We make small electromechanical parts for the hobby and school robotics trade. Customers want a standard-size hobby servo that also reports its true angle, with a small bench mount and push link that they can print themselves.

1. We plan 50,000 servos a year. Each customer prints one mount and link on a home printer with a 150 mm bed, using M4 x 12 screws.
2. The servo fits existing mounts with an opening of 40.5 x 20 mm, open on one long side, and an 8 x 8 mm gap for the lead at one end, well behind the screws. It bolts up with M4 on a 48.5 x 10 mm pattern, and has the 23-tooth, 5.9 mm spline and a three-way plug at 2.54 mm pitch.
3. Height with its lever is at most 52 mm, and mass at most 55 g.
4. Travel is 180 degrees, with 60 degrees in 0.25 s or less, unloaded at 6 V.
5. It holds 0.44 N m, a little over 2.1 kg at 21 mm from the shaft, at 5 V too, for 10 s at a time and a quarter of the time. It holds 0.18 N m without a rest.
6. Supply is 5 to 6 V, 5.7 W at most. The command is a 0.5 to 2.5 ms pulse every 20 ms, and a separate wire carries the angle as a voltage.
7. Play at the lever is at most 1.5 degrees.
8. It survives a stall, and being driven against its ends of travel.
9. Use is indoors, in dust, at 0 to 40 °C. A tug on the leads must do no harm.
10. The mount holds the shaft level, shifts 8 mm fore and aft, and has an M4 fixing that shifts 40 mm sideways. The link takes 3.5 mm pins and gives a stroke of at least 35 mm.
11. Works cost of the servo is at most 5 euros.
12. We have presswork, die casting, moulding, turning, gear cutting, plating, board assembly and a toolroom. Regular suppliers cover motors, magnets, bearings, sintered parts, springs, wire and fasteners.

# The design

## What the brief fixes

The opening leaves a case about 39.5 x 19.5 mm, so no wheel can be much over 17 mm across. The worst torque is a stall, not the payload.

A 16 x 17 mm brushed can motor fits this width. At 6 V it gives 4.1 mN m stalled and 12,500 rpm free. I allow 90% efficiency a stage over four stages (about 65%) and 8% speed loss to drag.

- Payload at 5 V: 0.44 N m / (3.42 mN m x 0.65) needs at least 198:1.
- Speed at 6 V: 12,500 x 0.92 / 40 rpm allows at most 287:1.

I take 241:1. That gives 4.1 mN m x 241 x 0.65 = 0.64 N m stalled at 6 V, and 0.53 N m at 5 V.

## Fitting 241:1 into 17 mm

| Choice | Taken | Alternative | Why it loses |
|---|---|---|---|
| Stages | Four: 8:53, 12:48, 9:31, 11:29 | Three, with the last still 11:29 | The other two need 9.6:1 each; a 9-tooth, module 0.45 pinion then drives an 86-tooth wheel, 39 mm across |
| Axes | Gears 1 and 3 share a pin | An axis for each gear, all in a row | 8 + 38.2 + 8.4 = 54.6 mm, against a 40.5 mm opening |
| Gears | Moulded plastic | Cut metal | Stronger, but each gear needs cutting, and the output gear also a spline, lug and socket; the 5 euro aim decides |
| Lower bearing | Inside the output gear, on a hollow post | In a seat round it on the deck | Gear 1's 8.2 mm rim plus the bearing's 4.5 mm radius is 12.7 mm; the axes are 11 mm apart |
| Motor length | 17 mm | 25 mm | The horn's top rises from 46 to 54 mm, over the limit |

The output wheel is 16.8 mm across in a chamber 17.3 mm wide. Gear 1 lies in a well of the middle case. Gear 2 is hat-shaped and covers a turret that arches over the motor pinion and carries the short pin. Wheels that overlap are at least 0.5 mm apart.

## Teeth, pins and bearings at stall

Modules grow from 0.3 to 0.55 and face widths from 1.1 to 5.1 mm as the torque rises. The last mesh carries 0.64 N m / 7.98 mm = 80 N. I estimate 54 MPa nominal at those roots, and up to 96 MPa with the notch. That calls for glass-filled plastic and a stall test.

Gears 1 to 3 run on hardened 1.5 mm pins with 0.04 mm play. Their bores are held in a band of 0.065 mm, because wide centres turn straight into play at the lever.

The mesh puts 89 N x 8.55 / 9.6 = 79 N on the lower bearing. The lever's 30 N adds 30 x 7.65 / 9.6 = 24 N. The total is just over 100 N, or about 130 N when the same force comes through the link, almost 9 mm further out, against a static rating of 169 N.

## Reading the true angle

The potentiometer hangs under the deck. Its flatted shaft passes up the hollow post into a ribbed socket in the output gear, so it reads the output itself and not the train's backlash. Its 220 degrees cover the 180 of travel and the 6 degrees of overrun at each end. There a lug on the output gear meets two blocks in the top case.

## Case, board and leads

Four 2 x 28 screws clamp three case parts. The board lies under the motor with 0.5 mm of air between them. Motor tags and potentiometer legs are soldered straight into it, so no wire crosses the inside except the leads. An analog servo chip drives the motor through four MOSFETs.

Three ribbon wires and the white angle wire leave through one squeezed grommet. Its collar, 7.4 x 5.2 mm, passes the 8 x 8 mm gap for the lead.

## A mount that anyone can print

The servo lies on its broad side, which keeps its shaft level, between two uprights 41 mm apart. Its ears are screwed to their front faces. Slots in the bracket's plate give the fore-and-aft shift. A slot with a nut channel in the frame's front bar gives the sideways fixing.

The link is loose until the user pins it 5.5 mm in front of the horn. With its far eye sliding 21 mm above the bench, it clears the frame by 2.5 mm.

## Materials and processes

At 50,000 a year the moulds pay for themselves, and they ask for draft, thin even walls and gates clear of running faces.

| Pieces | Material | Process | What it asks of the shape |
|---|---|---|---|
| Top, middle case, cover, clamp, horn | PA6-GF30 | Injection moulding | Walls near 1 mm, draft on the main walls, cored posts |
| Gear 1 | Acetal | Injection moulding | Gate sunk in a pocket |
| Gear 2, output gear | PBT-GF30 | Injection moulding | Ground core pins for gear 2's bore |
| Gear 3 | PA6-GF30 | Injection moulding | Gate on the floor of a dish |
| Motor pinion | Brass C360 | Turned, hobbed | Plain through teeth |
| Grommet | TPE | Injection moulding | A slide for the wires' way |
| Label | PET film | Die cut | Flat |
| Control board | FR4 | Etched, placed, reflowed | Corner notches for the screw posts |
| Bracket, frame, link | PLA | Filament printing | One flat face on the bed |

Motor, potentiometer, two ball bearings, pins, screws and plugs are bought.

## Assembly and service

1. Press the pinion onto the motor, and the bearings into the output gear and top case.
2. Screw the motor under the deck, then the potentiometer and its clamp.
3. Slide gear 1 under the turret's roof and lower it. Push in the centre pin and press in the short pin.
4. Add gear 2. Press the output gear onto the potentiometer's shaft with an anvil behind the clamp. Add gear 3 and grease.
5. Fit and solder the board, with the leads already through the grommet.
6. Close the case, drive the four screws, and add label and horn.
7. The customer sets the bracket on the frame and screws it down, lowers the servo between the uprights, drives four screws from the front and pins on the link.

With horn and case screws off, the top case lifts away by hand. Gear 3, the output gear and gear 2 follow, and gear 1 once its pin is drawn.

## Check against the brief

| Need | Verdict |
|---|---|
| 50,000 a year | Met by the choice of processes: servo pieces moulded, hobbed, die cut, made on the board line or bought |
| Home printing | Met: the largest print is 69 x 60 mm, and all screws in the mount are M4 x 12 |
| Opening, ears, spline, plug | Met: body 39.55 x 19.5 mm, the rest to the given sizes |
| Height 52 mm | Met: 46 mm |
| Mass 55 g | Met by estimate: 46 g |
| Travel 180 degrees | Met, with stops 6 degrees beyond |
| 60 degrees in 0.25 s | 0.21 s by calculation at full speed; the time to start and stop isn't in it, and has to be worked out and tested |
| 0.44 N m at 5 V | 0.53 N m by calculation with a cold winding, but about 50 K of warming takes it down to 0.44; heating over repeated 10 s holds has to be worked out and tested |
| 0.18 N m without a rest | Rated 0.21 N m, a third of stall; heating to be tested |
| 5.7 W | Missed in the cold: 6 V x 0.95 A is just 5.7 W at room temperature, and at 0 °C the winding draws some 8% more, which makes over 6 W; the board must get a current limit |
| Pulse command, angle wire | Provided for by the servo chip and the white wire; pulse range and signal to be tested |
| Play 1.5 degrees | Estimated 1.3; to be tested |
| Stall and end stops | Not met yet: a long stall can burn the motor, and a jammed slide can overload the bearings; teeth and end stops to be tested |
| Dust, temperature, tug | To be tested; only the lead has a seal, the case joints just meet on lips |
| Mount shifts 8 and 40 mm | Met: 11 and 48 mm; the 11 mm is set with the servo out, as over part of it the lead's boot covers one screw |
| Link | Met: stroke 42 mm, eyes 4 mm for 3.5 mm pins |
| 5 euros | Not costed, which has to be done before release; moulded gears, direct soldering and a plain can motor serve it |

The model still lacks the thermal cut-out, the current limit and the link's slipping joint called for below. Weak spots, all still open:

- There is no current limit, fuse or thermal cut-out, so a long stall can burn the motor. Before release the motor must get a thermal cut-out that opens before the winding is harmed or anything gets dangerously hot, yet sits through the 10 s hold; its setting has to be found by test, and it lets a held load sink.
- The last teeth have little margin in a stall. The current limit must hold the torque to what they bear, warm and stall after stall, yet leave the 0.44 N m; its setting is still to be worked out and tried.
- About 9 degrees before one end of travel, and 4 degrees past the other, the horn and the link stand in line. A slide that jams near either place can load the link beyond the 300 N or so at which it buckles, and the servo's bearings beyond their static ratings. Before its print file is released, the link must get a joint that slips before either is overloaded; its slipping load has to be worked out and tried on home prints, and it limits the push near the ends of the stroke.

design.py (build123d, millimetres) builds the pieces and their assembly, and ends with product, the parts list, where each made piece names the folder of its shop programs. Its other words: bodies: what moves as one, the first standing still; joins: how the copies of a body hold; joints: a tree, each at 0 in the pose drawn; couples: gears, screws, belts and cables; cables: drawn only; order: each copy with the way it comes from, and how far; show: about six seconds of the product at work; stands: false if it is held, hung or bolted down; mounted: what a wall, door or bench holds; yearly: how many are made in a year; spec: the ratings, loads, sizes and flows of such a product; drives: what moves each axis; tools: tool points with their payload; tolerances: datums, sizes and fits that matter, by piece. Part 1 of 2:

FILE: design.py
"""Standard-size analog servo with a feedback wire, on a printed bracket and frame."""
from math import acos, cos, degrees, radians, sin, tan

from build123d import *


# The servo's own frame: X along the case from its middle, Y across it, Z from the cover to the horn.
CASE_L, CASE_W, CASE_H = 39.55, 19.5, 39.55
CASE_R, WALL, DRAFT = 1.1, 1.05, 0.5
COVER_Z, SEAM_Z, TOP_Z = 2.5, 23.4, 37.7
OUTPUT_X = -10
SCREW_X, SCREW_Y = 17.5, 7.45
CORNERS = [(i * SCREW_X, j * SCREW_Y) for i in (-1, 1) for j in (-1, 1)]
RIB, BLEND, LEAD_IN, PLAY = 0.9, 0.35, 0.3, 0.1
SEAM_BREAK = 0.15
# Pins and bearings sit in plain round seats. Seats and gear bores are formed by ground core pins.
GRIP, PUSH, SLIP = 0.03, 0.01, 0.03  # interference of a press fit; play of a push fit and of a running fit
END_FLOAT, THRUST = 0.1, 0.05  # axial play under the top case, and at each other thrust face

# Greased gear train, 241:1: module, pinion teeth, wheel teeth, profile shift and pressure angle of each stage
STAGES = [(0.3, 8, 53, 0.15, 25), (0.3, 12, 48, 0.3, 25), (0.45, 9, 31, 0.2, 25), (0.55, 11, 29, 0.2, 25)]
BACKLASH = [0.09, 0.05, 0.04, 0.04]  # taken off each wheel's teeth
ROOT_BLEND = 0.48  # height of the round between the teeth, in modules
FACES = [1.1, 2, 3.6, 5.1]  # face width of each wheel
WHEEL_GAP = 0.5  # between wheels that overlap
CENTRES = [m * (pinion + wheel) / 2 for m, pinion, wheel, *_ in STAGES]
RATIOS = [wheel / pinion for _, pinion, wheel, *_ in STAGES]
PIN_X = OUTPUT_X + CENTRES[3]
MOTOR_X, SHORT_PIN_X = PIN_X + CENTRES[0], PIN_X + CENTRES[1]
PIN_D, CENTRE_PIN_L, SHORT_PIN_L, CENTRE_PIN_Z, SHORT_PIN_Z = 1.5, 18, 10, 19.3, 26.7
GEAR_PLAY, BORE_BAND, SEAT_POSITION = 0.04, 0.065, 0.095  # of the gears on their pins; tolerances of their bores and of the seats
GEAR_BORE = PIN_D + GEAR_PLAY
GEAR1_Z = 21.9
GEAR2_Z = GEAR1_Z + FACES[0] + WHEEL_GAP
GEAR3_Z = OUTPUT_Z = GEAR2_Z + FACES[1] + WHEEL_GAP
GEARS_TOP = OUTPUT_Z + FACES[3] + WHEEL_GAP + FACES[2]
HAT_D, HAT_BORE, HAT_ROOF, HAT_NECK_D = 9.2, 7, 1.2, 5.5
GEAR3_DISH, GEAR3_HUB_Z = (3.6, 10, 1.2), 34.2  # hub, rim and depth; the hub's thrust face
GATE_POCKET, GEAR1_GATE_R, GEAR2_GATE_R = (2, 0.3), 3, 5.1  # across and deep; it sinks the gate's stub clear of what the wheel passes
PINION_Z, PINION_L, PINION_CHAMFER = 21.75, 2, 0.1

# Output shaft. At mid travel the horn stands square to the case.
TRAVEL, OVERRUN, MID_ANGLE, HORN_ANGLE = 180, 6, 90, 45
POSE = HORN_ANGLE - MID_ANGLE
SPLINE_TEETH, SPLINE_D, SPLINE_ROOT, SPLINE_Z, SPLINE_TOP = 23, 5.9, 5.25, 39.7, 43.34
UPPER, UPPER_Z = (6, 10, 3), 35.6  # ball bearing MR106ZZ
LOWER = (5, 9, 3)  # ball bearing MR95ZZ: 106 N at stall against a static rating of 169 N
RACE, RELIEF, UNIT_GAP = 0.55, 0.15, 0.04  # bearings' ring thickness, room over the other ring, play inside bought units
SHOULDER_D, LUG_W, LUG_R, LUG_H = 6.7, 3, 6.9, 3.8
CRUSH, CRUSH_CREST, CRUSH_FOOT = 0.1, 0.14, 0.44  # height and widths of the ribs that centre the potentiometer's shaft

# Motor, potentiometer and board
MOTOR_D, MOTOR_L, MOTOR_Z, MOTOR_SHAFT, MOTOR_KNURL = 16, 17, 20.6, 1, 1.06
MOTOR_BOSS_D, MOTOR_BOSS_H, MOTOR_FRONT, MOTOR_CAP, MOTOR_TAG_Y, MOTOR_TAG = 4, 1, 2.2, 2.5, 5, (1.2, 0.3, 2.1)
MOTOR_SCREW_Y, MOTOR_SCREW_D, MOTOR_SCREW_L = 5, 1.6, 3
POT_W, POT_H, POT_BUSH, POT_SHAFT, POT_FLAT, POT_TIP_Z = 10, 5, (3.8, 1.2), 3, 1, 33
POT_PEG_AT, POT_PEG = (-3.5, 3.5), (1.2, 1)
POT_LEG_Y, POT_LEG_PITCH, POT_LEG_W, POT_LEG_L = -5.6, 2, 0.5, 15
CLAMP_L, CLAMP_W, CLAMP_T, CLAMP_PITCH = 17, 5, 1.5, 13.6
POT_SCREW_D, POT_SCREW_L, POT_PILOT = 1.7, 6, 1.4
BOARD_T, BOARD_W, BOARD_X0, BOARD_X1, BOARD_NOTCH_R = 0.8, 15.1, -17.4, 18.3, 3.4
MOTOR_GAP = 0.5  # air between the motor's plastic end cap and the board
BOARD_Z = MOTOR_Z - MOTOR_L - MOTOR_GAP - BOARD_T
LEAD_PADS = [(-12.4, y) for y in (2.2, 0, -2.2)]  # brown, red, orange
FEEDBACK_PAD = (-15.1, 0)
POT_PADS = [(OUTPUT_X + k * POT_LEG_PITCH, POT_LEG_Y) for k in (-1, 0, 1)]
MOTOR_PADS = [(MOTOR_X, j * MOTOR_TAG_Y) for j in (1, -1)]
MOTOR_PAD_HOLE, POT_PAD_HOLE, WIRE_HOLE = 1.5, 0.95, 0.8
MOTOR_SCREWS = [(MOTOR_X, j * MOTOR_SCREW_Y) for j in (1, -1)]
POT_SCREWS = [(OUTPUT_X + i * CLAMP_PITCH / 2, 0) for i in (-1, 1)]

# Middle case, inside
DECK, POST_R, CLEAR_D, PILOT_D, WELL_INSET = 1, 2.15, 2.2, 1.75, 0.15
DECK_Z, DECK_TOP = MOTOR_Z, MOTOR_Z + DECK
POT_PAD_T = 1
POT_TOP = DECK_Z - POT_PAD_T
POT_Z = POT_TOP - POT_H
HOLLOW_POST_D, PIN_BOSS_D, POT_BOSS_D = 5.1, 3.5, 3.5
TURRET_D, TURRET_NOSE_D, TURRET_FLAT, TURRET_CEILING, TURRET_TOP = 6.4, 3.4, 0.5, 25.7, 29.2
CRADLE_Z, POCKET_D, LEDGE_X, LEDGE_Y = 12, 16.25, (-11.5, -2.8, 4.6), 6.9
LIP_T, LIP_H, SIDE_LIP_X, SIDE_LIP_L, END_LIP_L = 0.85, 1, 12.7, 5.4, 9

# Top case
EAR_SPAN, EAR_W, EAR_Z, EAR_T, EAR_R = 55.36, 18.8, 27, 2.7, 1.2
EAR_PITCH_X, EAR_PITCH_Y, EAR_HOLE, EAR_SLOT = 48.5, 10, 4.4, 3  # standard servo mounting pattern
EAR_HOLES = [(i * EAR_PITCH_X / 2, j * EAR_PITCH_Y / 2) for i in (-1, 1) for j in (-1, 1)]
GUSSET_T, GUSSET_H, EAR_BLEND, TOP_CHAMFER, BEVEL_X = 1.2, 1.6, 0.5, 1, 15
PAD_H, PAD_R, PAD_TAIL_R, BOSS_D, SHAFT_HOLE = 0.5, 8, 4, 12.2, 6.6
LABEL_X, LABEL_L, LABEL_W, LABEL_R, LABEL_T, LABEL_GAP = 10.2, 8.4, 16, 1.2, 0.2, 0.2
ROOF, TOP_POST_R, TOP_PIN_BOSS_D, STOP_R, STOP_T, STOP_Z = 1.2, 1.9, 4.2, 5.3, 3, 32
SHORT_PIN_BOSS_D = 3.4  # it stays outside the rim of gear 3
PILOT_TOPS = (35.8, 33)  # the screw posts are cored up to the roof and to the bevel

# Bottom cover
FLOOR, COVER_CHAMFER, RECESS_R, RECESS_H = 0.9, 0.8, 2.1, 1.7
DIMPLE_X, DIMPLE_D, DIMPLE_H = -15.5, 2, 0.2
COVER_LIP_L, COVER_LIP_TOP = 30.4, BOARD_Z + BOARD_T - PLAY  # the lips end under the board's ledges

# Grommet and leads
WIRE_D, RIBBON_Z, FEEDBACK_Z, GROMMET_Z = 1.2, 5.3, 4.1, 4.7
GROMMET_L, COLLAR_L, COLLAR_W, BOOT_W, BOOT_H, BOOT_TAPER = 7.3, 1.3, 7.4, 6.2, 4.3, 2.5
NOTCH_W, KEEPER_L, COLLAR_RISE = 5.6, 1, 0.6
NOTCH_H = 2 * (GROMMET_Z - COVER_Z)
SQUEEZE = 0.2  # of the grommet's neck on each side, and of its way round the wires
PLUG_PITCH, PLUG_L = 2.54, 14  # 0.1 inch servo plug

# Horn
HORN_Z, ARM_Z, ARM_T = 39.85, 43.5, 2.5
HUB_D, ROOT_R, TIP_R, REACH, TIP_HOLE = 9.6, 5.6, 2.9, 21, 3.6
HORN_HOLES, HORN_HOLE_D, HORN_HOLE_CHAMFER, HUB_BLEND = (10.5, 13, 15.5, 18), 1.3, 0.2, 0.5
HORN_RECESS_D, HORN_SEAT_Z = 7, 44.3
HORN_SCREW_D, HORN_SCREW_L, HORN_PILOT = 2.6, 8, 2.25
CASE_SCREW_D, CASE_SCREW_L = 2, 28

# Printed bracket, frame and link, in the product's frame: the shaft points to -y
PLATE_L, PLATE_T, PLATE_FRONT, PLATE_REAR, PLATE_R = 60.5, 2.4, -40.3, 3, 3
UPRIGHT_GAP, UPRIGHT_W, UPRIGHT_T = 41, 7.5, 5
SLOT_PITCH, SLOT_W, SLOT_L, SLOT_Y, FIXING_Y = 52.4, 4.5, 15, -6, -9.3
M4_PILOT, M4_L = 3.4, 12  # the screws cut their own thread, and run right through the uprights
FRAME_H, FRAME_LEFT, FRAME_RIGHT, FRAME_FRONT = 15, -32.3, 36.7, -65
BAR_W, WIDE_BAR_W, WINDOW_L, THIN_BAR_H = 8.8, 9.5, 43, 3.5
ARCH_R, ARCH_Y = 50, -22  # the left bar deepens in an arch toward the front
FRAME_REAR = FIXING_Y + BAR_W / 2  # the rear bar lies under the bracket
TRACK_W, TRACK_L, TRACK_X, TRACK_SCREW_X = 4.8, 52, 3, -7.3
NUT_WAY_W, NUT_WAY_DEPTH, NUT_WAY_Y = 7.4, 3.6, -61  # a channel from the front bar's left end keeps the nut from turning
WASHER, SPRING_WASHER, NUT = (4.3, 8, 0.5), (4.1, 7, 1.2), (7, 3.2)
LINK_W, LINK_T, LINK_EYE, LINK_Y, LINK_SLOPE = 7, 4, 4, -51.5, 20.5
LINK_L = 60  # between the eyes; the far eye lies high enough for the link, once pinned, to clear the frame all through the travel
PLATE_TOP = FRAME_H + PLATE_T
AXIS_Z = PLATE_TOP + CASE_W / 2
PLUG_AT, SOCKET_AT, RIBBON_BOW, FEEDBACK_BOW = (8, 46), (20, 36), -62, -58  # the leads are over 130 long


def drafted(outline, z0, z1, angle=DRAFT, mode=Mode.ADD, blend=0):
    """An outline raised or sunk from z0 to z1, narrowing by the draft angle; blend rounds its far edges."""
    root = Plane((0, 0, z0), z_dir=(0, 0, z1 - z0))
    for face in outline.faces():
        solid = Solid.extrude(face.translate((0, 0, z0)), (0, 0, z1 - z0))
        solid = solid.draft([f for f in solid.faces() if abs(f.normal_at().Z) < 0.5], root, angle)
        add(solid.fillet(blend, solid.edges().group_by(Axis.Z)[-1 if z1 > z0 else 0]) if blend else solid, mode=mode)


def boss(places, d, z0, z1, angle=DRAFT, mode=Mode.ADD):
    """Round bosses or cored holes, d across at z0 and narrowing toward z1."""
    high = abs(z1 - z0)
    for x, y in places:
        plane = Plane((x, y, z0), x_dir=(1, 0, 0), z_dir=(0, 0, z1 - z0))
        solid = Solid.make_cone(d / 2, d / 2 - high * tan(radians(angle)), high, plane) if angle else Solid.make_cylinder(d / 2, high, plane)
        add(solid, mode=mode)


def hole(places, d, z0, z1, angle=0, lead_in=0):
    """Holes that open at z0, with a lead-in chamfer there."""
    boss(places, d, z0, z1, angle, Mode.SUBTRACT)
    if lead_in:
        boss(places, d + 2 * lead_in, z0, z0 + (lead_in if z1 > z0 else -lead_in), 45, Mode.SUBTRACT)


def ribs(places, length, width, z0, z1, angle=DRAFT, mode=Mode.ADD):
    """Straight ribs that measure length x width at their free end z1."""
    grow = 2 * abs(z1 - z0) * tan(radians(angle))
    with BuildSketch() as outline:
        with Locations(*places):
            Rectangle(length + grow, width + grow)
    drafted(outline.sketch, z0, z1, angle, mode)


def rounded(length, width, radius):
    with BuildSketch() as outline:
        RectangleRounded(length, width, radius)
    return outline.sketch


def corner_blocks(radius):
    """The four corners of the case, out to a radius round each screw."""
    with BuildSketch() as blocks:
        with Locations(*[(x * (1 + radius / SCREW_X), y * (1 + radius / SCREW_Y)) for x, y in CORNERS]):
            RectangleRounded(4 * radius, 4 * radius, radius)
    return blocks.sketch


def room(post_r, inset=0):
    """The inside of a case part, between its walls and corner posts."""
    with BuildSketch() as outline:
        Rectangle(CASE_L - 2 * (WALL + inset), CASE_W - 2 * (WALL + inset))
        add(corner_blocks(post_r), mode=Mode.SUBTRACT)
    return outline.sketch


def teeth(module, count, shift, angle, thinning, first):
    """Involute spur teeth with round roots; the first tooth stands at that angle."""
    alpha = radians(angle)
    pitch = module * count / 2
    base, tip, depth = pitch * cos(alpha), pitch + module * (1 + shift), pitch - module * (1 - shift)
    root = depth - module / 4
    involute = lambda a: degrees(tan(a) - a)
    at_pitch = 90 / count + degrees((2 * shift * module * tan(alpha) - thinning) / (2 * pitch))
    half = lambda r: at_pitch + involute(alpha) - involute(acos(min(base / r, 1)))
    polar = lambda r, a: Vector(r * cos(radians(a)), r * sin(radians(a)))
    foot = root + ROOT_BLEND * module
    start, lean = max(base, foot), degrees(acos(min(base / foot, 1)))
    radii = [start + (tip - start) * (k / 4) ** 1.5 for k in range(5)]
    step, edges = 360 / count, []
    for a in (first + k * step for k in range(count)):
        for side in (-1, 1):
            edges.append(Edge.make_spline([polar(r, a + side * half(r)) for r in radii]))
            if foot < start:
                edges.append(Edge.make_line(polar(foot, a + side * half(foot)), polar(start, a + side * half(foot))))
        edges.append(Edge.make_three_point_arc(polar(tip, a - half(tip)), polar(tip, a), polar(tip, a + half(tip))))
        # the root runs into both flanks without a corner
        left, right = a + half(foot), a + step - half(foot)
        edges.append(Edge.make_spline([polar(foot, left), polar(root, a + step / 2), polar(foot, right)], [polar(-1, left - lean), polar(1, right + lean)]))
    return Face(Wire.combine(edges, 1e-6)[0])


def pinion_teeth(stage):
    module, count, _, shift, angle = STAGES[stage]
    return teeth(module, count, shift, angle, 0, 180)


def wheel_teeth(stage):
    module, _, count, shift, angle = STAGES[stage]
    return teeth(module, count, -shift, angle, BACKLASH[stage], 180 / count)


def serration(count, outer, root, turn=0):
    """Straight V teeth with flat tips and roots, for the spline and the screws' knurl."""
    step = 360 / count
    corners = [(d / 2, turn + step * (k + part)) for k in range(count) for d, part in ((outer, -0.12), (outer, 0.12), (root, 0.38), (root, 0.62))]
    with BuildSketch() as outline:
        Polygon(*[(r * cos(radians(a)), r * sin(radians(a))) for r, a in corners], align=None)
    return outline.sketch


def raised(outline, z0, z1, mode=Mode.ADD):
    extrude(outline.translate((0, 0, z0)), z1 - z0, dir=(0, 0, 1), mode=mode)


def ribbed_bore(d, count):
    """A bore whose crush ribs reach in to d."""
    crest, back = CRUSH_CREST / 2, CRUSH_FOOT - CRUSH_CREST / 2
    with BuildSketch() as outline:
        Circle(d / 2 + CRUSH)
        with PolarLocations(d / 2, count):
            Polygon((0, -crest), (2 * CRUSH, -back), (2 * CRUSH, back), (0, crest), align=None, mode=Mode.SUBTRACT)
    return outline.sketch


def flatted(section):
    """A round or ribbed section with the flat of the potentiometer's shaft."""
    with BuildSketch() as outline:
        add(section)
        split(bisect_by=Plane.YZ.offset(POT_FLAT), keep=Keep.BOTTOM)
    return outline.sketch


ORIGIN, OUTPUT, PIN, SHORT_PIN, MOTOR = ([(x, 0)] for x in (0, OUTPUT_X, PIN_X, SHORT_PIN_X, MOTOR_X))
INNER_X, INNER_Y = CASE_L / 2 - WALL, CASE_W / 2 - WALL


def make_top_case():
    ceiling, pad_top, ear_top = TOP_Z - ROOF, TOP_Z + PAD_H, EAR_Z + EAR_T
    with BuildPart() as top:
        # shell, widest at the ears' underside, where the mould parts
        drafted(rounded(CASE_L, CASE_W, CASE_R), EAR_Z, TOP_Z)
        chamfer(top.edges().group_by(Axis.Z)[-1], TOP_CHAMFER - 0.05)
        drafted(rounded(CASE_L, CASE_W, CASE_R), EAR_Z, SEAM_Z)
        chamfer(top.edges().group_by(Axis.Z)[0], SEAM_BREAK)
        split(bisect_by=Plane((BEVEL_X, 0, TOP_Z), z_dir=(1, 0, 1)), keep=Keep.BOTTOM)
        # ears with open holes, a blend at the root and a gusset
        drafted(rounded(EAR_SPAN, EAR_W, EAR_R), EAR_Z, ear_top, 1, blend=LEAD_IN)
        with BuildSketch(Plane.XZ):
            root = CASE_L / 2 + EAR_BLEND - PLAY
            with Locations((0, ear_top)):
                Rectangle(2 * root, 2 * EAR_BLEND)
            with Locations((-root, ear_top + EAR_BLEND), (root, ear_top + EAR_BLEND)):
                Circle(EAR_BLEND, mode=Mode.SUBTRACT)
        extrude(amount=CASE_W / 2 - CASE_R, both=True)
        with BuildSketch(Plane.XZ):
            for side in (-1, 1):
                wall, tip = side * INNER_X, side * (EAR_SPAN / 2 - PLAY)
                Polygon(*[(wall, ear_top - 1), (tip, ear_top - 1), (tip, ear_top), (wall, ear_top + GUSSET_H)][::side], align=None)
        extrude(amount=GUSSET_T / 2, both=True)
        with BuildSketch(Plane.XY.offset(EAR_Z)):
            for x, y in EAR_HOLES:
                with Locations((x, y)):
                    Circle(EAR_HOLE / 2)
                    Rectangle(EAR_HOLE, EAR_SLOT, align=(Align.MIN if x > 0 else Align.MAX, Align.CENTER))
        extrude(amount=EAR_T, mode=Mode.SUBTRACT)
        # pear-shaped pad, bearing boss and label recess
        drafted(pear(OUTPUT_X, PAD_R, PIN_X, PAD_TAIL_R), TOP_Z, pad_top, 10)
        boss(OUTPUT, BOSS_D, pad_top, CASE_H, 3)
        fillet(top.edges().group_by(Axis.Z)[-1], LEAD_IN)
        recess = rounded(LABEL_L + 2 * LABEL_GAP, LABEL_W + 2 * LABEL_GAP, LABEL_R + LABEL_GAP)
        raised(recess.translate((LABEL_X, 0, 0)), TOP_Z - LABEL_T, TOP_Z, Mode.SUBTRACT)
        # gear chamber, bearing seat, pin seats, stops and screw pilots
        add(gear_chamber(), mode=Mode.SUBTRACT)
        boss(OUTPUT, BOSS_D, ceiling, UPPER_Z, 1)
        boss(PIN, TOP_PIN_BOSS_D, ceiling, GEAR3_HUB_Z + END_FLOAT, 5)
        boss(SHORT_PIN, SHORT_PIN_BOSS_D, ceiling, GEARS_TOP + END_FLOAT, 10)
        for side in (-1, 1):
            length = CASE_W / 2 - LEAD_IN - STOP_R
            with BuildSketch() as stop:
                with Locations(Location((OUTPUT_X, 0), side * (180 - TRAVEL / 2 - OVERRUN))):
                    with Locations((STOP_R + length / 2, -side * (LUG_W + STOP_T) / 2)):
                        Rectangle(length, STOP_T)
            drafted(stop.sketch, ceiling, STOP_Z)
        hole(OUTPUT, UPPER[1] - GRIP, UPPER_Z, UPPER_Z + UPPER[2], lead_in=LEAD_IN)
        hole(OUTPUT, UPPER[1] - 2 * RACE, UPPER_Z, UPPER_Z + UPPER[2] + RELIEF)
        hole(OUTPUT, SHAFT_HOLE, UPPER_Z, CASE_H)
        hole(PIN, PIN_D + PUSH, GEAR3_HUB_Z + END_FLOAT, CENTRE_PIN_Z + CENTRE_PIN_L + END_FLOAT, lead_in=LEAD_IN)
        hole(SHORT_PIN, PIN_D + PUSH, GEARS_TOP + END_FLOAT, SHORT_PIN_Z + SHORT_PIN_L + END_FLOAT, lead_in=LEAD_IN)
        hole(CORNERS[:2], PILOT_D, SEAM_Z, PILOT_TOPS[0], DRAFT, LEAD_IN)
        hole(CORNERS[2:], PILOT_D, SEAM_Z, PILOT_TOPS[1], DRAFT, LEAD_IN)
    return top.part


def pear(x0, r0, x1, r1):
    """Two circles on the X axis, joined by their tangents."""
    a = acos((r0 - r1) / (x1 - x0))
    big, small = [[(x + r * cos(a), side * r * sin(a)) for side in (1, -1)] for x, r in ((x0, r0), (x1, r1))]
    with BuildSketch() as outline:
        with BuildLine():
            ThreePointArc(big[0], (x0 - r0, 0), big[1])
            Line(big[1], small[1])
            ThreePointArc(small[1], (x1 + r1, 0), small[0])
            Line(small[0], big[0])
        make_face()
    return outline.sketch


def gear_chamber():
    with BuildPart() as chamber:
        drafted(room(TOP_POST_R), SEAM_Z, TOP_Z - ROOF, blend=BLEND)
        split(bisect_by=Plane((BEVEL_X, 0, TOP_Z), z_dir=(1, 0, 1)).offset(-WALL), keep=Keep.BOTTOM)
    return chamber.part


def make_middle_case():
    both = (-1, 1)
    in_wall_y, in_wall_x = INNER_Y + LEAD_IN, INNER_X + LEAD_IN
    can_r, board_top = MOTOR_D / 2, BOARD_Z + BOARD_T
    with BuildPart() as case:
        drafted(rounded(CASE_L, CASE_W, CASE_R), COVER_Z, SEAM_Z)
        chamfer(case.edges().group_by(Axis.Z)[-1], SEAM_BREAK)
        # the inside, the well over the deck, the screw tubes and the notch under the grommet's collar
        drafted(room(POST_R), COVER_Z, DECK_Z, mode=Mode.SUBTRACT, blend=BLEND)
        drafted(room(POST_R, WELL_INSET), SEAM_Z, DECK_TOP, mode=Mode.SUBTRACT)
        hole(CORNERS, CLEAR_D + 2 * (SEAM_Z - COVER_Z) * tan(radians(DRAFT)), COVER_Z, SEAM_Z, DRAFT)
        ribs([(-INNER_X, 0)], 3 * WALL, NOTCH_W, COVER_Z, COVER_Z + NOTCH_H, mode=Mode.SUBTRACT)
        # motor pocket: a cross wall with the centre pin's boss, and three guide ribs; ledges for the board
        boss(PIN, PIN_BOSS_D, DECK_Z, CENTRE_PIN_Z - DECK)
        ribs([(MOTOR_X - can_r - RIB / 2 - PLAY, 0)], RIB + 2 * PLAY, 2 * in_wall_y, DECK_Z, CRADLE_Z)
        ribs([(MOTOR_X, j * (can_r + in_wall_y - PLAY) / 2) for j in both], 2 * RIB, in_wall_y - can_r + PLAY, DECK_Z, CRADLE_Z)
        ribs([(in_wall_x - RIB / 2, 0)], RIB, 2 * RIB, DECK_Z, CRADLE_Z)
        hole(MOTOR, POCKET_D, CRADLE_Z, DECK_Z, DRAFT)
        hole(MOTOR_SCREWS, MOTOR_SCREW_D + 2 * PLAY, DECK_Z, DECK_TOP)
        ribs([(x, j * (LEDGE_Y + in_wall_y) / 2) for x in LEDGE_X for j in both], RIB, in_wall_y - LEDGE_Y, DECK_Z, board_top)
        # pad for the potentiometer with a hole for its peg; the bosses of its clamp end just short of its back
        drafted(rounded(POT_W + 2 * LEAD_IN, POT_W, 1).translate((OUTPUT_X, 0, 0)), DECK_Z, POT_TOP)
        hole([(OUTPUT_X + POT_PEG_AT[0], POT_PEG_AT[1])], POT_PEG[0] + SLIP, POT_TOP, POT_TOP + POT_PEG[1] + PLAY, lead_in=LEAD_IN)
        boss(POT_SCREWS, POT_BOSS_D, DECK_Z, POT_Z + THRUST)
        (near, _), (far, _) = POT_SCREWS
        ribs([((near - in_wall_x) / 2, 0)], in_wall_x + near, POT_BOSS_D - RIB / 2, DECK_Z, POT_Z + THRUST)
        ribs([((far + PIN_X) / 2 + LEAD_IN, 0)], PIN_X - far, RIB, DECK_Z, POT_Z + 1)
        hole(POT_SCREWS, POT_PILOT, POT_Z + THRUST, DECK_Z - LEAD_IN, DRAFT, LEAD_IN)
        # lips that locate the top case
        lip_y, lip_x = INNER_Y - PLAY - LIP_T / 2, INNER_X - PLAY - LIP_T / 2
        ribs([(i * SIDE_LIP_X, j * lip_y) for i in both for j in both], SIDE_LIP_L, LIP_T, DECK_TOP, SEAM_Z + LIP_H)
        ribs([(i * lip_x, 0) for i in both], LIP_T, END_LIP_L, DECK_TOP, SEAM_Z + LIP_H)
        # hollow post for the lower bearing, braced by three ribs whose upper steps carry the inner ring
        post_top, journal, shoulder = OUTPUT_Z + LOWER[2], LOWER[0] - PUSH, LOWER[0] / 2 + RACE
        ribs(OUTPUT, RIB, 2 * INNER_Y, DECK_TOP, SEAM_Z - PLAY)
        ribs([((OUTPUT_X - lip_x) / 2, 0)], lip_x + OUTPUT_X, RIB, DECK_TOP, SEAM_Z - PLAY)
        ribs(OUTPUT, 2 * RIB, 2 * shoulder, DECK_TOP, OUTPUT_Z)
        ribs([(OUTPUT_X - shoulder / 2, 0)], shoulder, 2 * RIB, DECK_TOP, OUTPUT_Z)
        boss(OUTPUT, HOLLOW_POST_D, DECK_TOP, OUTPUT_Z)
        boss(OUTPUT, journal, OUTPUT_Z, post_top - LEAD_IN, 0)
        boss(OUTPUT, journal, post_top - LEAD_IN, post_top, 30)
        hole(OUTPUT, POT_SHAFT + 3 * PLAY, POT_TOP, post_top, DRAFT)
        hole(OUTPUT, POT_BUSH[0] + SLIP, POT_TOP, POT_TOP + POT_BUSH[1] + PLAY, lead_in=LEAD_IN)
        # thrust pad and seat of the centre pin, which is drawn by the fingers
        boss(PIN, PIN_BOSS_D, DECK_TOP, GEAR1_Z - THRUST, 10)
        hole(PIN, PIN_D + PUSH, GEAR1_Z - THRUST, CENTRE_PIN_Z, lead_in=LEAD_IN)
        # turret over the pinion; it carries the short pin, and is open toward gear 1 high enough for that to lift out of the well
        with BuildSketch() as turret:
            with Locations(*SHORT_PIN):
                Circle(TURRET_D / 2)
            split(bisect_by=Plane.YZ.offset(SHORT_PIN_X - TURRET_FLAT))
        drafted(turret.sketch, DECK_TOP, TURRET_TOP)
        boss(SHORT_PIN, TURRET_NOSE_D, TURRET_CEILING, TURRET_TOP)
        hole(MOTOR, MOTOR_BOSS_D + PUSH, DECK_Z, DECK_TOP, lead_in=LEAD_IN)
        hole(MOTOR, MOTOR_BOSS_D + PUSH, DECK_TOP, TURRET_CEILING, DRAFT)
        hole(SHORT_PIN, PIN_D - GRIP / 2, TURRET_TOP, SHORT_PIN_Z, lead_in=LEAD_IN)
    return case.part


def make_bottom_cover():
    with BuildPart() as cover:
        drafted(rounded(CASE_L, CASE_W, CASE_R), COVER_Z, 0, 2)
        chamfer(cover.edges().group_by(Axis.Z)[0], COVER_CHAMFER)
        drafted(corner_blocks(RECESS_R), 0, RECESS_H, 1, Mode.SUBTRACT)
        hole([(DIMPLE_X, 0)], DIMPLE_D, 0, DIMPLE_H, 30)
        # tray, locating lips and the ribs that keep the board on its ledges
        drafted(room(RECESS_R + RIB), COVER_Z, FLOOR, 1, Mode.SUBTRACT, BLEND)
        lip_y = INNER_Y - PLAY - LIP_T / 2
        ribs([(0, j * (lip_y + WALL / 2)) for j in (-1, 1)], COVER_LIP_L - RIB, LIP_T, FLOOR, COVER_Z)
        ribs([(0, j * lip_y) for j in (-1, 1)], COVER_LIP_L, LIP_T, FLOOR, COVER_LIP_TOP)
        ribs([(x, j * (LEDGE_Y + lip_y) / 2) for x in LEDGE_X for j in (-1, 1)], RIB, lip_y - LEDGE_Y, FLOOR, BOARD_Z - END_FLOAT)
        hole(CORNERS, CLEAR_D, RECESS_H, COVER_Z)
    return cover.part


def make_first_gear():
    high = GEAR3_Z - THRUST - GEAR1_Z
    with BuildPart() as gear:
        raised(wheel_teeth(0), 0, FACES[0])
        raised(pinion_teeth(1), FACES[0], high)
        hole([(GEAR1_GATE_R, 0)], GATE_POCKET[0], 0, GATE_POCKET[1], 30)
        hole(ORIGIN, GEAR_BORE, 0, high, lead_in=LEAD_IN)
    return gear.part


def make_second_gear():  # hat-shaped, over the turret
    hollow, neck, high = TURRET_TOP + THRUST - GEAR2_Z, OUTPUT_Z + FACES[3] - GEAR2_Z, GEARS_TOP - GEAR2_Z
    with BuildPart() as gear:
        raised(wheel_teeth(1), 0, FACES[1])
        boss(ORIGIN, HAT_D, FACES[1], hollow + HAT_ROOF, 1)
        boss(ORIGIN, HAT_NECK_D, hollow + HAT_ROOF, neck, 1)
        raised(pinion_teeth(2), neck, high)
        hole(ORIGIN, HAT_BORE, 0, hollow, 1, LEAD_IN)
        hole([(GEAR2_GATE_R, 0)], GATE_POCKET[0], 0, GATE_POCKET[1], 30)
        hole(ORIGIN, GEAR_BORE, hollow, high, lead_in=LEAD_IN)
    return gear.part


def make_third_gear():
    high = GEARS_TOP - GEAR3_Z
    hub, rim, depth = GEAR3_DISH
    with BuildPart() as gear:
        raised(pinion_teeth(3), 0, high - FACES[2])
        raised(wheel_teeth(2), high - FACES[2], high)
        hole(ORIGIN, rim, high, high - depth, 3)
        boss(ORIGIN, hub, high - depth, GEAR3_HUB_Z - GEAR3_Z, 3)
        hole(ORIGIN, GEAR_BORE, 0, high, lead_in=LEAD_IN)
    return gear.part


def make_output_gear():
    shoulder, spline, high = UPPER_Z - END_FLOAT - OUTPUT_Z, SPLINE_Z - OUTPUT_Z, SPLINE_TOP - OUTPUT_Z
    with BuildPart() as gear:
        raised(wheel_teeth(3), 0, FACES[3])
        boss(ORIGIN, SHOULDER_D, FACES[3], shoulder, 1)
        with BuildSketch() as lug:  # at mid travel it points away from the train
            with Locations(Location((0, 0), 180 + POSE)):
                Rectangle(LUG_R, LUG_W, align=(Align.MIN, Align.CENTER))
        drafted(lug.sketch, FACES[3], FACES[3] + LUG_H)
        boss(ORIGIN, UPPER[0] - PUSH, shoulder, spline - LEAD_IN, 0)
        boss(ORIGIN, UPPER[0] - PUSH, spline - LEAD_IN, spline, 5)
        # 23-tooth servo spline
        raised(serration(SPLINE_TEETH, SPLINE_D, SPLINE_ROOT, HORN_ANGLE), spline, high - LEAD_IN)
        boss(ORIGIN, SPLINE_ROOT - PLAY, high - LEAD_IN, high, 45)
        hole(ORIGIN, HORN_PILOT, high, HORN_SEAT_Z - HORN_SCREW_L - 1 - OUTPUT_Z, DRAFT, LEAD_IN)
        # seat of the lower bearing, and the socket that turns the potentiometer
        hole(ORIGIN, LOWER[1] - GRIP, 0, LOWER[2], lead_in=LEAD_IN)
        hole(ORIGIN, LOWER[1] - 2 * RACE, 0, LOWER[2] + RELIEF)
        socket = flatted(ribbed_bore(POT_SHAFT - GRIP, 6)).rotate(Axis.Z, POSE)
        raised(socket, LOWER[2], POT_TIP_Z + LEAD_IN - OUTPUT_Z, Mode.SUBTRACT)
        boss(ORIGIN, POT_SHAFT + 2 * LEAD_IN, LOWER[2] + RELIEF, LOWER[2] + RELIEF + 2 * LEAD_IN, 45, Mode.SUBTRACT)
    return gear.part


PINION_D = STAGES[0][0] * (STAGES[0][1] + 2 + 2 * STAGES[0][3])


def make_motor_pinion():
    with BuildPart() as pinion:
        raised(pinion_teeth(0), 0, PINION_L)
        with BuildSketch(Plane.XZ):  # chamfer on the teeth's outer ends
            r, c = PINION_D / 2, PINION_CHAMFER
            Polygon((r + c, PINION_L - 2 * c), (r + c, PINION_L), (r - c, PINION_L), align=None)
        revolve(mode=Mode.SUBTRACT)
        hole(ORIGIN, MOTOR_SHAFT, PINION_L, 0, lead_in=PINION_CHAMFER)
    return pinion.part


def make_potentiometer_clamp():
    with BuildPart() as clamp:
        drafted(rounded(CLAMP_L, CLAMP_W, 1), 0, CLAMP_T, 1)
        hole([(i * CLAMP_PITCH / 2, 0) for i in (-1, 1)], POT_SCREW_D + 2 * PLAY, 0, CLAMP_T)
    return clamp.part


def make_horn():
    arm, high = ARM_Z - HORN_Z, ARM_Z + ARM_T - HORN_Z
    with BuildPart() as horn:
        drafted(pear(0, ROOT_R, REACH, TIP_R), arm, high, 1)
        fillet(horn.edges().group_by(Axis.Z)[-1], LEAD_IN)
        boss(ORIGIN, HUB_D, arm, 0, 1)
        fillet(horn.edges().filter_by(GeomType.CIRCLE).filter_by(lambda e: abs(e.radius - HUB_D / 2) < 0.01), HUB_BLEND)
        hole([(r, 0) for r in HORN_HOLES], HORN_HOLE_D, arm, high, lead_in=HORN_HOLE_CHAMFER)
        hole([(REACH, 0)], TIP_HOLE, high, arm)
        hole(ORIGIN, HORN_RECESS_D, high, HORN_SEAT_Z - HORN_Z, 2)
        # socket for the 23-tooth servo spline
        raised(serration(SPLINE_TEETH, SPLINE_D + PUSH, SPLINE_ROOT + PUSH), 0, SPLINE_TOP - HORN_Z, Mode.SUBTRACT)
        boss(ORIGIN, SPLINE_D + 2 * PLAY, 0, 2 * LEAD_IN, 45, Mode.SUBTRACT)
        hole(ORIGIN, HORN_SCREW_D + 2 * PLAY, 0, high)
    return horn.part


def wire_way():
    """The ribbon's slot, with the feedback wire beside its middle; it grips all four against a pull."""
    with BuildSketch() as outline:
        with Locations((0, RIBBON_Z - GROMMET_Z)):
            SlotCenterToCenter(2 * WIRE_D, WIRE_D - SQUEEZE)
        with Locations((0, FEEDBACK_Z - GROMMET_Z + WIRE_D / 4)):
            SlotCenterToCenter(WIRE_D / 2, WIRE_D - SQUEEZE, rotation=90)
    return outline.sketch


def make_grommet():
    """Z runs along the wires, out of the case; z = 0 is the wall's outer face."""
    with BuildPart() as grommet:
        collar = rounded(COLLAR_W, NOTCH_H + COLLAR_RISE + SQUEEZE, 0.6).translate((0, (COLLAR_RISE - SQUEEZE) / 2, 0))
        raised(collar, 0, COLLAR_L)
        drafted(rounded(BOOT_W, BOOT_H, 0.9), COLLAR_L, GROMMET_L, BOOT_TAPER)
        fillet(grommet.edges().group_by(Axis.Z)[-1], LEAD_IN)
        # neck and inner flange
        neck = WALL + PLAY / 2
        with Locations((0, 0, -neck / 2)):
            Box(NOTCH_W + 2 * SQUEEZE, NOTCH_H + 2 * SQUEEZE, neck)
        raised(collar, -neck - KEEPER_L, -neck)
        raised(wire_way(), -neck - KEEPER_L, GROMMET_L, Mode.SUBTRACT)
    return grommet.part


def make_label():
    with BuildPart() as label:
        raised(rounded(LABEL_L, LABEL_W, LABEL_R), 0, LABEL_T)
    return label.part


def board_outline():
    with BuildSketch() as outline:
        with Locations(((BOARD_X0 + BOARD_X1) / 2, 0)):
            Rectangle(BOARD_X1 - BOARD_X0, BOARD_W)
        with Locations(*CORNERS):
            Circle(BOARD_NOTCH_R, mode=Mode.SUBTRACT)
        with Locations(*MOTOR):  # the motor's rear boss centres the board while it is soldered
            Circle(MOTOR_BOSS_D / 2 + PLAY, mode=Mode.SUBTRACT)
    return outline.sketch


def make_control_board():
    with BuildPart() as board:
        raised(board_outline(), 0, BOARD_T)
        hole(MOTOR_PADS, MOTOR_PAD_HOLE, 0, BOARD_T)
        hole(POT_PADS, POT_PAD_HOLE, 0, BOARD_T)
        hole([*LEAD_PADS, FEEDBACK_PAD], WIRE_HOLE, 0, BOARD_T)
    return board.part


def make_bracket():
    with BuildPart() as bracket:
        with BuildSketch() as plate:
            with Locations((0, (PLATE_FRONT + PLATE_REAR) / 2)):
                Rectangle(PLATE_L, PLATE_REAR - PLATE_FRONT)
            fillet(plate.vertices().group_by(Axis.Y)[-1], PLATE_R)
            fillet(plate.vertices().group_by(Axis.Y)[0], 0.5)
            with Locations((-SLOT_PITCH / 2, SLOT_Y), (SLOT_PITCH / 2, SLOT_Y)):
                SlotOverall(SLOT_L, SLOT_W, rotation=90, mode=Mode.SUBTRACT)
        extrude(amount=PLATE_T)
        with BuildSketch(Plane.XY.offset(PLATE_T)):
            with Locations(*[(i * (UPRIGHT_GAP + UPRIGHT_W) / 2, UPRIGHT_T / 2 - EAR_Z) for i in (-1, 1)]):
                RectangleRounded(UPRIGHT_W, UPRIGHT_T, 0.4)
        extrude(amount=CASE_W)
        with BuildSketch(Plane.XZ.offset(EAR_Z)):
            with Locations(*[(x, PLATE_T + CASE_W / 2 + y) for x, y in EAR_HOLES]):
                Circle(M4_PILOT / 2)
        extrude(amount=-UPRIGHT_T, mode=Mode.SUBTRACT)
    return bracket.part


def make_frame():
    window_x, window_front = FRAME_LEFT + WIDE_BAR_W, FRAME_FRONT + WIDE_BAR_W
    corner = (Align.MIN, Align.MIN, Align.MIN)
    with BuildPart() as frame:
        with Locations((FRAME_LEFT, FRAME_FRONT, 0)):
            Box(FRAME_RIGHT - FRAME_LEFT, WIDE_BAR_W, FRAME_H, align=corner)
            Box(WIDE_BAR_W, FRAME_REAR - FRAME_FRONT, FRAME_H, align=corner)
        with BuildSketch(Plane.YZ.offset(FRAME_LEFT)):
            with Locations((ARCH_Y, FRAME_H - THIN_BAR_H)):
                Circle(ARCH_R, align=(Align.CENTER, Align.MAX))
                Rectangle(ARCH_R, FRAME_H, align=(Align.MIN, Align.MAX))
        extrude(amount=WIDE_BAR_W, mode=Mode.SUBTRACT)
        with Locations((window_x + WINDOW_L, window_front, FRAME_H - THIN_BAR_H)):
            Box(BAR_W, FRAME_REAR - window_front, THIN_BAR_H, align=corner)
        with Locations((FRAME_LEFT, FRAME_REAR - BAR_W, 0)):  # rear bar
            Box(PLATE_L / 2 - FRAME_LEFT, BAR_W, FRAME_H, align=corner)
        fillet(frame.edges().filter_by(Axis.Z).filter_by(lambda e: e.length > FRAME_H - 1), 0.4)
        with BuildSketch(Plane.XZ.offset(-FRAME_FRONT)):
            with Locations((TRACK_X, FRAME_H / 2)):
                SlotOverall(TRACK_L, TRACK_W)
        extrude(amount=-WIDE_BAR_W, mode=Mode.SUBTRACT)
        with Locations((FRAME_LEFT, NUT_WAY_Y, (FRAME_H - NUT_WAY_W) / 2)):
            Box(TRACK_X + (TRACK_L + TRACK_W) / 2 - FRAME_LEFT, NUT_WAY_DEPTH, NUT_WAY_W, align=corner, mode=Mode.SUBTRACT)
        hole([(i * SLOT_PITCH / 2, FIXING_Y) for i in (-1, 1)], M4_PILOT, FRAME_H, 0, lead_in=LEAD_IN)
    return frame.part


def make_link():
    with BuildPart() as link:
        with BuildSketch():
            with Locations((LINK_L / 2, 0)):
                SlotCenterToCenter(LINK_L, LINK_W)
            with Locations((0, 0), (LINK_L, 0)):
                Circle(LINK_EYE / 2, mode=Mode.SUBTRACT)
        extrude(amount=LINK_T)
        chamfer(link.edges().group_by(Axis.Z)[-1] + link.edges().group_by(Axis.Z)[0], LEAD_IN)
    return link.part


# Bought parts

def make_motor():  # steel can with two tapped holes in its face, and a plastic end cap with the tags
    with BuildPart() as can:
        boss(ORIGIN, MOTOR_D, 0, -MOTOR_L, 0)
        fillet(can.edges().group_by(Axis.Z)[-1], 0.6)
        boss(ORIGIN, MOTOR_BOSS_D, 0, MOTOR_BOSS_H, 0)
        boss(ORIGIN, MOTOR_BOSS_D, -MOTOR_L, -MOTOR_L - MOTOR_BOSS_H, 0)
        with Locations(*[(0, j * MOTOR_TAG_Y, -MOTOR_L - MOTOR_TAG[2] / 2) for j in (1, -1)]):
            Box(*MOTOR_TAG)
        hole(ORIGIN, MOTOR_D - 4, -MOTOR_FRONT, MOTOR_CAP - MOTOR_L)
        hole([(0, y) for _, y in MOTOR_SCREWS], MOTOR_SCREW_D, 0, -MOTOR_FRONT)
        hole(ORIGIN, MOTOR_SHAFT + UNIT_GAP, MOTOR_BOSS_H, -MOTOR_L)
    return can.part


def make_motor_rotor():  # shaft, three-pole armature and commutator
    with BuildPart() as rotor:
        boss(ORIGIN, MOTOR_D - 5, -MOTOR_FRONT - 1, -12, 0)
        with PolarLocations(MOTOR_D / 3, 3):
            Box(6, 1.4, 2 * MOTOR_L, mode=Mode.SUBTRACT)
        boss(ORIGIN, 3.2, -MOTOR_FRONT - PLAY, MOTOR_CAP - MOTOR_L + PLAY, 0)
        boss(ORIGIN, MOTOR_SHAFT, PLAY - MOTOR_L, PINION_Z + PINION_L - MOTOR_Z, 0)
        chamfer(rotor.edges().group_by(Axis.Z)[-1], 0.15)
        # the shaft's straight knurl bites into the pinion; it is drawn smooth, over its crests
        boss(ORIGIN, MOTOR_KNURL, PINION_Z + PLAY - MOTOR_Z, PINION_Z + PINION_L - LEAD_IN - MOTOR_Z, 0)
    return rotor.part


def make_potentiometer():  # with a locating peg, and three stiff legs that reach through the board
    with BuildPart() as body:
        raised(rounded(POT_W, POT_W, 1), -POT_H, 0)
        boss(ORIGIN, POT_BUSH[0], 0, POT_BUSH[1], 0)
        boss([POT_PEG_AT], POT_PEG[0], 0, POT_PEG[1], 0)
        for x, y in POT_PADS:
            with Locations((x - OUTPUT_X, y - POT_LEG_W / 2, 2 - POT_H)):
                Box(POT_LEG_W, -y - POT_W / 2 + POT_LEG_W, POT_LEG_W, align=(Align.CENTER, Align.MIN, Align.MAX))
                Box(POT_LEG_W, POT_LEG_W, POT_LEG_L, align=(Align.CENTER, Align.MIN, Align.MAX))
        chamfer(body.edges().group_by(Axis.Z)[0], POT_LEG_W / 3)
        hole(ORIGIN, POT_W - 2, -1, 1.5 - POT_H)
        hole(ORIGIN, POT_SHAFT + UNIT_GAP, POT_BUSH[1], -2)
    return body.part


def make_potentiometer_shaft():  # with its wiper disc
    flat_from = OUTPUT_Z + LOWER[2] - POT_TOP
    with BuildPart() as shaft:
        boss(ORIGIN, POT_W - 3, -1 - PLAY, 1.5 - POT_H + PLAY, 0)
        boss(ORIGIN, POT_SHAFT, -2, flat_from, 0)
        raised(flatted(Face(Wire.make_circle(POT_SHAFT / 2))), flat_from, POT_TIP_Z - POT_TOP)
        chamfer(shaft.edges().group_by(Axis.Z)[-1], LEAD_IN)
    return shaft.part


def inner_ring(bore, _, width):
    with BuildPart() as ring:
        boss(ORIGIN, bore + 2 * RACE, 0, width, 0)
        hole(ORIGIN, bore, 0, width)
    return ring.part


def outer_ring(bore, outside, width):
    """Balls and shields are drawn as part of this ring"""
    with BuildPart() as ring:
        boss(ORIGIN, outside, 0, width, 0)
        chamfer(ring.edges().filter_by(GeomType.CIRCLE), PLAY)
        hole(ORIGIN, outside - 2 * RACE, 0, RELIEF)
        hole(ORIGIN, outside - 2 * RACE, width, width - RELIEF)
        hole(ORIGIN, bore + 2 * RACE + UNIT_GAP, 0, width)
    return ring.part


def make_upper_bearing_inner():
    return inner_ring(*UPPER)


def make_upper_bearing_outer():
    return outer_ring(*UPPER)


def make_lower_bearing_inner():
    return inner_ring(*LOWER)


def make_lower_bearing_outer():
    return outer_ring(*LOWER)


def dowel(length):
    with BuildPart() as pin:
        boss(ORIGIN, PIN_D, 0, length, 0)
        chamfer(pin.edges().filter_by(GeomType.CIRCLE), 0.15)
    return pin.part


def make_centre_pin():
    return dowel(CENTRE_PIN_L)


def make_short_pin():
    return dowel(SHORT_PIN_L)


def cross_head_screw(d, length, point, head_d, head_h):
    with BuildPart() as screw:
        boss(ORIGIN, head_d, 0, head_h, 0)
        fillet(screw.edges().group_by(Axis.Z)[-1], head_h / 2)
        boss(ORIGIN, d, 0, point - length, 0)
        boss(ORIGIN, d, point - length, -length, 26)
        for turn in (Plane.XZ, Plane.YZ):
            with BuildSketch(turn):
                Polygon((-0.3 * head_d, head_h), (-0.08 * head_d, 0.2), (0.08 * head_d, 0.2), (0.3 * head_d, head_h), align=None)
            extrude(amount=d / 8, both=True, mode=Mode.SUBTRACT)
    return screw.part


def make_case_screw():
    return cross_head_screw(CASE_SCREW_D, CASE_SCREW_L, 1.6, 3.8, 1.66)


def make_horn_screw():
    return cross_head_screw(HORN_SCREW_D, HORN_SCREW_L, 0.6, 6, 1.7)


def make_potentiometer_screw():
    return cross_head_screw(POT_SCREW_D, POT_SCREW_L, 1.36, 3.2, 1.41)


def make_motor_screw():
    return cross_head_screw(MOTOR_SCREW_D, MOTOR_SCREW_L, 0.2, 3.2, 1.3)


def make_mounting_screw():
    """Knurled M4 cap screw: head 7 x 4, key 3."""
    with BuildPart() as screw:
        boss(ORIGIN, 7, 0, 4, 0)
        chamfer(screw.edges().filter_by(GeomType.CIRCLE), 0.35)
        raised(serration(36, 6.98, 6.7), 0, 4, Mode.INTERSECT)
        with BuildSketch(Plane.XY.offset(4)):
            RegularPolygon(1.5, 6, major_radius=False)
        extrude(amount=-2.2, mode=Mode.SUBTRACT)
        boss(ORIGIN, 4, 0, -M4_L, 0)
        chamfer(screw.edges().group_by(Axis.Z)[0], 0.45)
    return screw.part


def make_slot_screw():
    return make_mounting_screw()


def ring(bore, outside, thick):
    with BuildPart() as washer:
        boss(ORIGIN, outside, 0, thick, 0)
        hole(ORIGIN, bore, 0, thick)
    return washer.part


def make_washer():
    return ring(*WASHER)


def make_spring_washer():
    return ring(*SPRING_WASHER)  # pressed flat, without its split


def make_nut():
    with BuildPart() as nut:
        with BuildSketch():
            RegularPolygon(NUT[0] / 2, 6, major_radius=False)
        extrude(amount=NUT[1])
        hole(ORIGIN, 4, 0, NUT[1])
    return nut.part


def socket_housing(ways):
    """Crimp housing; the wires enter at x = 0. Two bevelled edges key it."""
    rows = [(k - (ways - 1) / 2) * PLUG_PITCH for k in range(ways)]
    with BuildPart() as plug:
        Box(PLUG_L, ways * PLUG_PITCH, PLUG_PITCH, align=(Align.MIN, Align.CENTER, Align.MIN))
        chamfer(plug.edges().filter_by(Axis.X).group_by(Axis.Z)[-1], 0.2 * ways)
        for y in rows:
            with Locations((0, y, PLUG_PITCH / 2)):
                Box(6, 1.5, 1.5, mode=Mode.SUBTRACT)
            with Locations((PLUG_L, y, PLUG_PITCH / 2)):
                Box(12, 0.9, 0.9, mode=Mode.SUBTRACT)
            with Locations((PLUG_L / 2 - 1, y, PLUG_PITCH)):
                Box(3, 1.2, 0.6, mode=Mode.SUBTRACT)
    return plug.part


def make_servo_plug():
    return socket_housing(3)


def make_feedback_plug():
    return socket_housing(1)

SERVO = Location((0, 0, AXIS_Z), (90, 0, 0))
TIP_X, TIP_Z = OUTPUT_X + REACH * cos(radians(HORN_ANGLE)), AXIS_Z + REACH * sin(radians(HORN_ANGLE))


def on(x, y, z, turn=0, down=False):
    """A place in the servo's frame."""
    return SERVO * Location((x, y, z), (180 * down, 0, turn))


def front(x, y, z, turn=0):
    return Location((x, y, z), (90, 0, turn))


if __name__ == "__main__":
    case_screw, mounting_screw, washer = make_case_screw(), make_mounting_screw(), make_washer()
    motor_screw, potentiometer_screw = make_motor_screw(), make_potentiometer_screw()
    fixings = [(i * SLOT_PITCH / 2, FIXING_Y) for i in (-1, 1)]
    assembly = Compound(children=[
        Location() * make_frame(),  # Frame-1
        Location((0, 0, FRAME_H)) * make_bracket(),  # Bracket-1
        front(TIP_X, LINK_Y, TIP_Z, -LINK_SLOPE) * make_link(),  # Link-1
        SERVO * make_middle_case(),  # Middle case-1
        SERVO * make_top_case(),  # Top case-1
        SERVO * make_bottom_cover(),  # Bottom cover-1
        on(LABEL_X, 0, TOP_Z - LABEL_T) * make_label(),  # Label-1
        SERVO * Location(Plane((-CASE_L / 2, 0, GROMMET_Z), x_dir=(0, -1, 0), z_dir=(-1, 0, 0))) * make_grommet(),  # Grommet-1
        on(0, 0, BOARD_Z) * make_control_board(),  # Control board-1
        on(MOTOR_X, 0, MOTOR_Z) * make_motor(),  # Motor-1
        on(MOTOR_X, 0, MOTOR_Z) * make_motor_rotor(),  # Motor rotor-1
        on(MOTOR_X, 0, PINION_Z) * make_motor_pinion(),  # Motor pinion-1
        on(PIN_X, 0, GEAR1_Z) * make_first_gear(),  # First gear-1
        on(SHORT_PIN_X, 0, GEAR2_Z) * make_second_gear(),  # Second gear-1
        on(PIN_X, 0, GEAR3_Z) * make_third_gear(),  # Third gear-1
        on(OUTPUT_X, 0, OUTPUT_Z) * make_output_gear(),  # Output gear-1
        on(PIN_X, 0, CENTRE_PIN_Z) * make_centre_pin(),  # Centre pin-1
        on(SHORT_PIN_X, 0, SHORT_PIN_Z) * make_short_pin(),  # Short pin-1
        on(OUTPUT_X, 0, OUTPUT_Z) * make_lower_bearing_inner(),  # Lower bearing inner-1
        on(OUTPUT_X, 0, OUTPUT_Z) * make_lower_bearing_outer(),  # Lower bearing outer-1
        on(OUTPUT_X, 0, UPPER_Z) * make_upper_bearing_inner(),  # Upper bearing inner-1
        on(OUTPUT_X, 0, UPPER_Z) * make_upper_bearing_outer(),  # Upper bearing outer-1
        on(OUTPUT_X, 0, POT_TOP) * make_potentiometer(),  # Potentiometer-1
        on(OUTPUT_X, 0, POT_TOP, POSE) * make_potentiometer_shaft(),  # Potentiometer shaft-1
        on(OUTPUT_X, 0, POT_Z, down=True) * make_potentiometer_clamp(),  # Potentiometer clamp-1
        *[on(x, y, POT_Z - CLAMP_T, down=True) * potentiometer_screw for x, y in POT_SCREWS],  # Potentiometer screw
        *[on(x, y, DECK_TOP) * motor_screw for x, y in MOTOR_SCREWS],  # Motor screw
        on(OUTPUT_X, 0, HORN_Z, HORN_ANGLE) * make_horn(),  # Horn-1
        on(OUTPUT_X, 0, HORN_SEAT_Z, 20) * make_horn_screw(),  # Horn screw-1
        *[on(x, y, RECESS_H, down=True) * case_screw for x, y in CORNERS],  # Case screw
        *[on(x, y, EAR_Z + EAR_T) * mounting_screw for x, y in EAR_HOLES],  # Mounting screw
        *[Location((x, y, PLATE_TOP + WASHER[2])) * mounting_screw for x, y in fixings],  # Mounting screw
        *[Location((x, y, PLATE_TOP)) * washer for x, y in fixings],  # Washer
        front(TRACK_SCREW_X, FRAME_FRONT - SPRING_WASHER[2], FRAME_H / 2) * make_slot_screw(),  # Slot screw-1
        front(TRACK_SCREW_X, FRAME_FRONT, FRAME_H / 2) * make_spring_washer(),  # Spring washer-1
        front(TRACK_SCREW_X, NUT_WAY_Y + NUT[1], FRAME_H / 2) * make_nut(),  # Nut-1
        Location((*PLUG_AT, 0)) * make_servo_plug(),  # Servo plug-1
        Location((*SOCKET_AT, 0)) * make_feedback_plug(),  # Feedback plug-1
    ])


def spot(x, y, z):
    """A point of the servo in the product's frame."""
    return [x, -z, AXIS_Z + y]


def way(x, y, z):
    return [x, -z, y]


def lead(colour, pad, y, z, bow, plug, end_y):
    """A wire from its pad through the grommet, round behind the servo and into its plug."""
    inside, outside, board = -INNER_X + KEEPER_L, -CASE_L / 2 - GROMMET_L, BOARD_Z + BOARD_T
    return {"d": WIRE_D, "finish": colour + " plastic", "through": [
        ["frame", spot(*pad, board), way(-1, 0, 0.6)],
        ["frame", spot(inside, y, z), way(-1, 0, 0)],
        ["frame", spot(outside, y, z), way(-1, 0, 0)],
        ["frame", [outside - 8, -z, AXIS_Z + y], [-1, 0, 0]],
        ["frame", [bow, (plug[1] - z) / 2, AXIS_Z * 0.7 + y], [0, 1, -0.4]],
        ["frame", [outside, plug[1] + end_y / 2, PLUG_PITCH + y / 2], [1, 0, -0.15]],
        ["frame", [plug[0] - 4, plug[1] + end_y, PLUG_PITCH / 2], [1, 0, 0]],
        ["frame", [plug[0] + 3, plug[1] + end_y, PLUG_PITCH / 2], [1, 0, 0]]]}


def hinge(name, body, x, z, **more):
    return {"name": name, "type": "hinge", "on": "frame", "moves": body, "at": spot(x, 0, z), "axis": FRONT, **more}


def male(d, pitch, length):
    return [{"male": True, "d": d, "pitch": pitch, "from": [0, 0, 0], "to": [0, 0, -length]}]


def seats(*places):
    """Seats on the case's centre line that set the gears' centres, each by its x and a z inside it."""
    return {"features": [{"at": [x, 0, z], "position": SEAT_POSITION} for x, z in places]}


def running_bore(z):
    return {"features": [{"at": [0, 0, z], "size": [-BORE_BAND / 2, BORE_BAND / 2]}]}


def put(copies, side, travel):
    return {"put": copies.split(", "), "from": side, "travel": travel}


HORN_TIP, PAYLOAD = [TIP_X, -ARM_Z - ARM_T / 2, TIP_Z], 2.1
FRONT, BACK, LEFT, UP = [0, -1, 0], [0, 1, 0], [-1, 0, 0], [0, 0, 1]
CASE = {"material": "PA6-GF30", "finish": "#26272b plastic"}
MOTOR_UNIT = "brushed DC servo motor 16 x 17, knurled shaft 1, two M1.6 holes, 6 V, 12500 rpm, stall 4.1 mN m at 0.9 A"
POT_UNIT = "servo potentiometer 10 mm, 5k linear, 220 deg, D shaft 3, locating peg, long legs"
UPPER_UNIT, LOWER_UNIT = "ball bearing MR106ZZ 6 x 10 x 3", "ball bearing MR95ZZ 5 x 9 x 3"

product = {
    "name": "Standard analog feedback servo on a printed bracket",
    "yearly": 50000,  # servos; bracket, frame and link are printed singly by the owner
    "pieces": {
        "Top case": {"folder": "top_case", **CASE},
        "Middle case": {"folder": "middle_case", **CASE},
        "Bottom cover": {"folder": "bottom_cover", **CASE},
        "First gear": {"folder": "first_gear", "material": "acetal (POM)", "finish": "white plastic"},
        "Second gear": {"folder": "second_gear", "material": "PBT-GF30", "finish": "white plastic"},
        "Third gear": {"folder": "third_gear", "material": "PA6-GF30", "finish": "black plastic"},
        "Output gear": {"folder": "output_gear", "material": "PBT-GF30", "finish": "black plastic"},
        "Motor pinion": {"folder": "motor_pinion", "material": "brass C360", "finish": "brass"},
        "Potentiometer clamp": {"folder": "potentiometer_clamp", **CASE},
        "Horn": {"folder": "horn", "material": "PA6-GF30", "finish": "#1c1d20 plastic"},
        "Grommet": {"folder": "grommet", "material": "TPE", "finish": "black rubber"},
        "Label": {"folder": "label", "material": "PET", "finish": "#b8302a plastic"},
        "Control board": {"folder": "control_board", "material": "FR4", "finish": "green plastic"},
        "Bracket": {"folder": "bracket", "material": "PLA", "finish": "#38393c plastic"},
        "Frame": {"folder": "frame", "material": "PLA", "finish": "#2c2c2c plastic"},
        "Link": {"folder": "link", "material": "PLA", "finish": "#58575a plastic"},
        "Motor": {"bought": MOTOR_UNIT, "material": "steel", "finish": "zinc steel", "grams": 12.5, "threads": [
            {"male": False, "d": MOTOR_SCREW_D, "pitch": 0.35, "from": [0, y, 0], "to": [0, y, -MOTOR_FRONT]} for _, y in MOTOR_SCREWS]},
        "Motor rotor": {"bought": MOTOR_UNIT, "material": "steel", "finish": "steel", "grams": 4.5},
        "Potentiometer": {"bought": POT_UNIT, "material": "PBT-GF30", "finish": "black plastic", "grams": 1.4},
        "Potentiometer shaft": {"bought": POT_UNIT, "material": "steel", "finish": "steel", "grams": 0.8},
        "Upper bearing inner": {"bought": UPPER_UNIT, "material": "bearing steel 100Cr6", "finish": "steel", "grams": 0.25},
        "Upper bearing outer": {"bought": UPPER_UNIT, "material": "bearing steel 100Cr6", "finish": "steel", "grams": 0.5},
        "Lower bearing inner": {"bought": LOWER_UNIT, "material": "bearing steel 100Cr6", "finish": "steel", "grams": 0.17},
        "Lower bearing outer": {"bought": LOWER_UNIT, "material": "bearing steel 100Cr6", "finish": "steel", "grams": 0.43},
        "Centre pin": {"bought": "hardened dowel pin 1.5 h6 x 18, length +0/-0.2, steel", "material": "hardened steel, 60 HRC", "finish": "ground steel", "grams": 0.25},
        "Short pin": {"bought": "hardened dowel pin 1.5 h6 x 10, length +0/-0.2, steel", "material": "hardened steel, 60 HRC", "finish": "ground steel", "grams": 0.14},
        "Case screw": {"bought": f"TAPPING {CASE_SCREW_D}x{CASE_SCREW_L}", "finish": "blackened steel"},
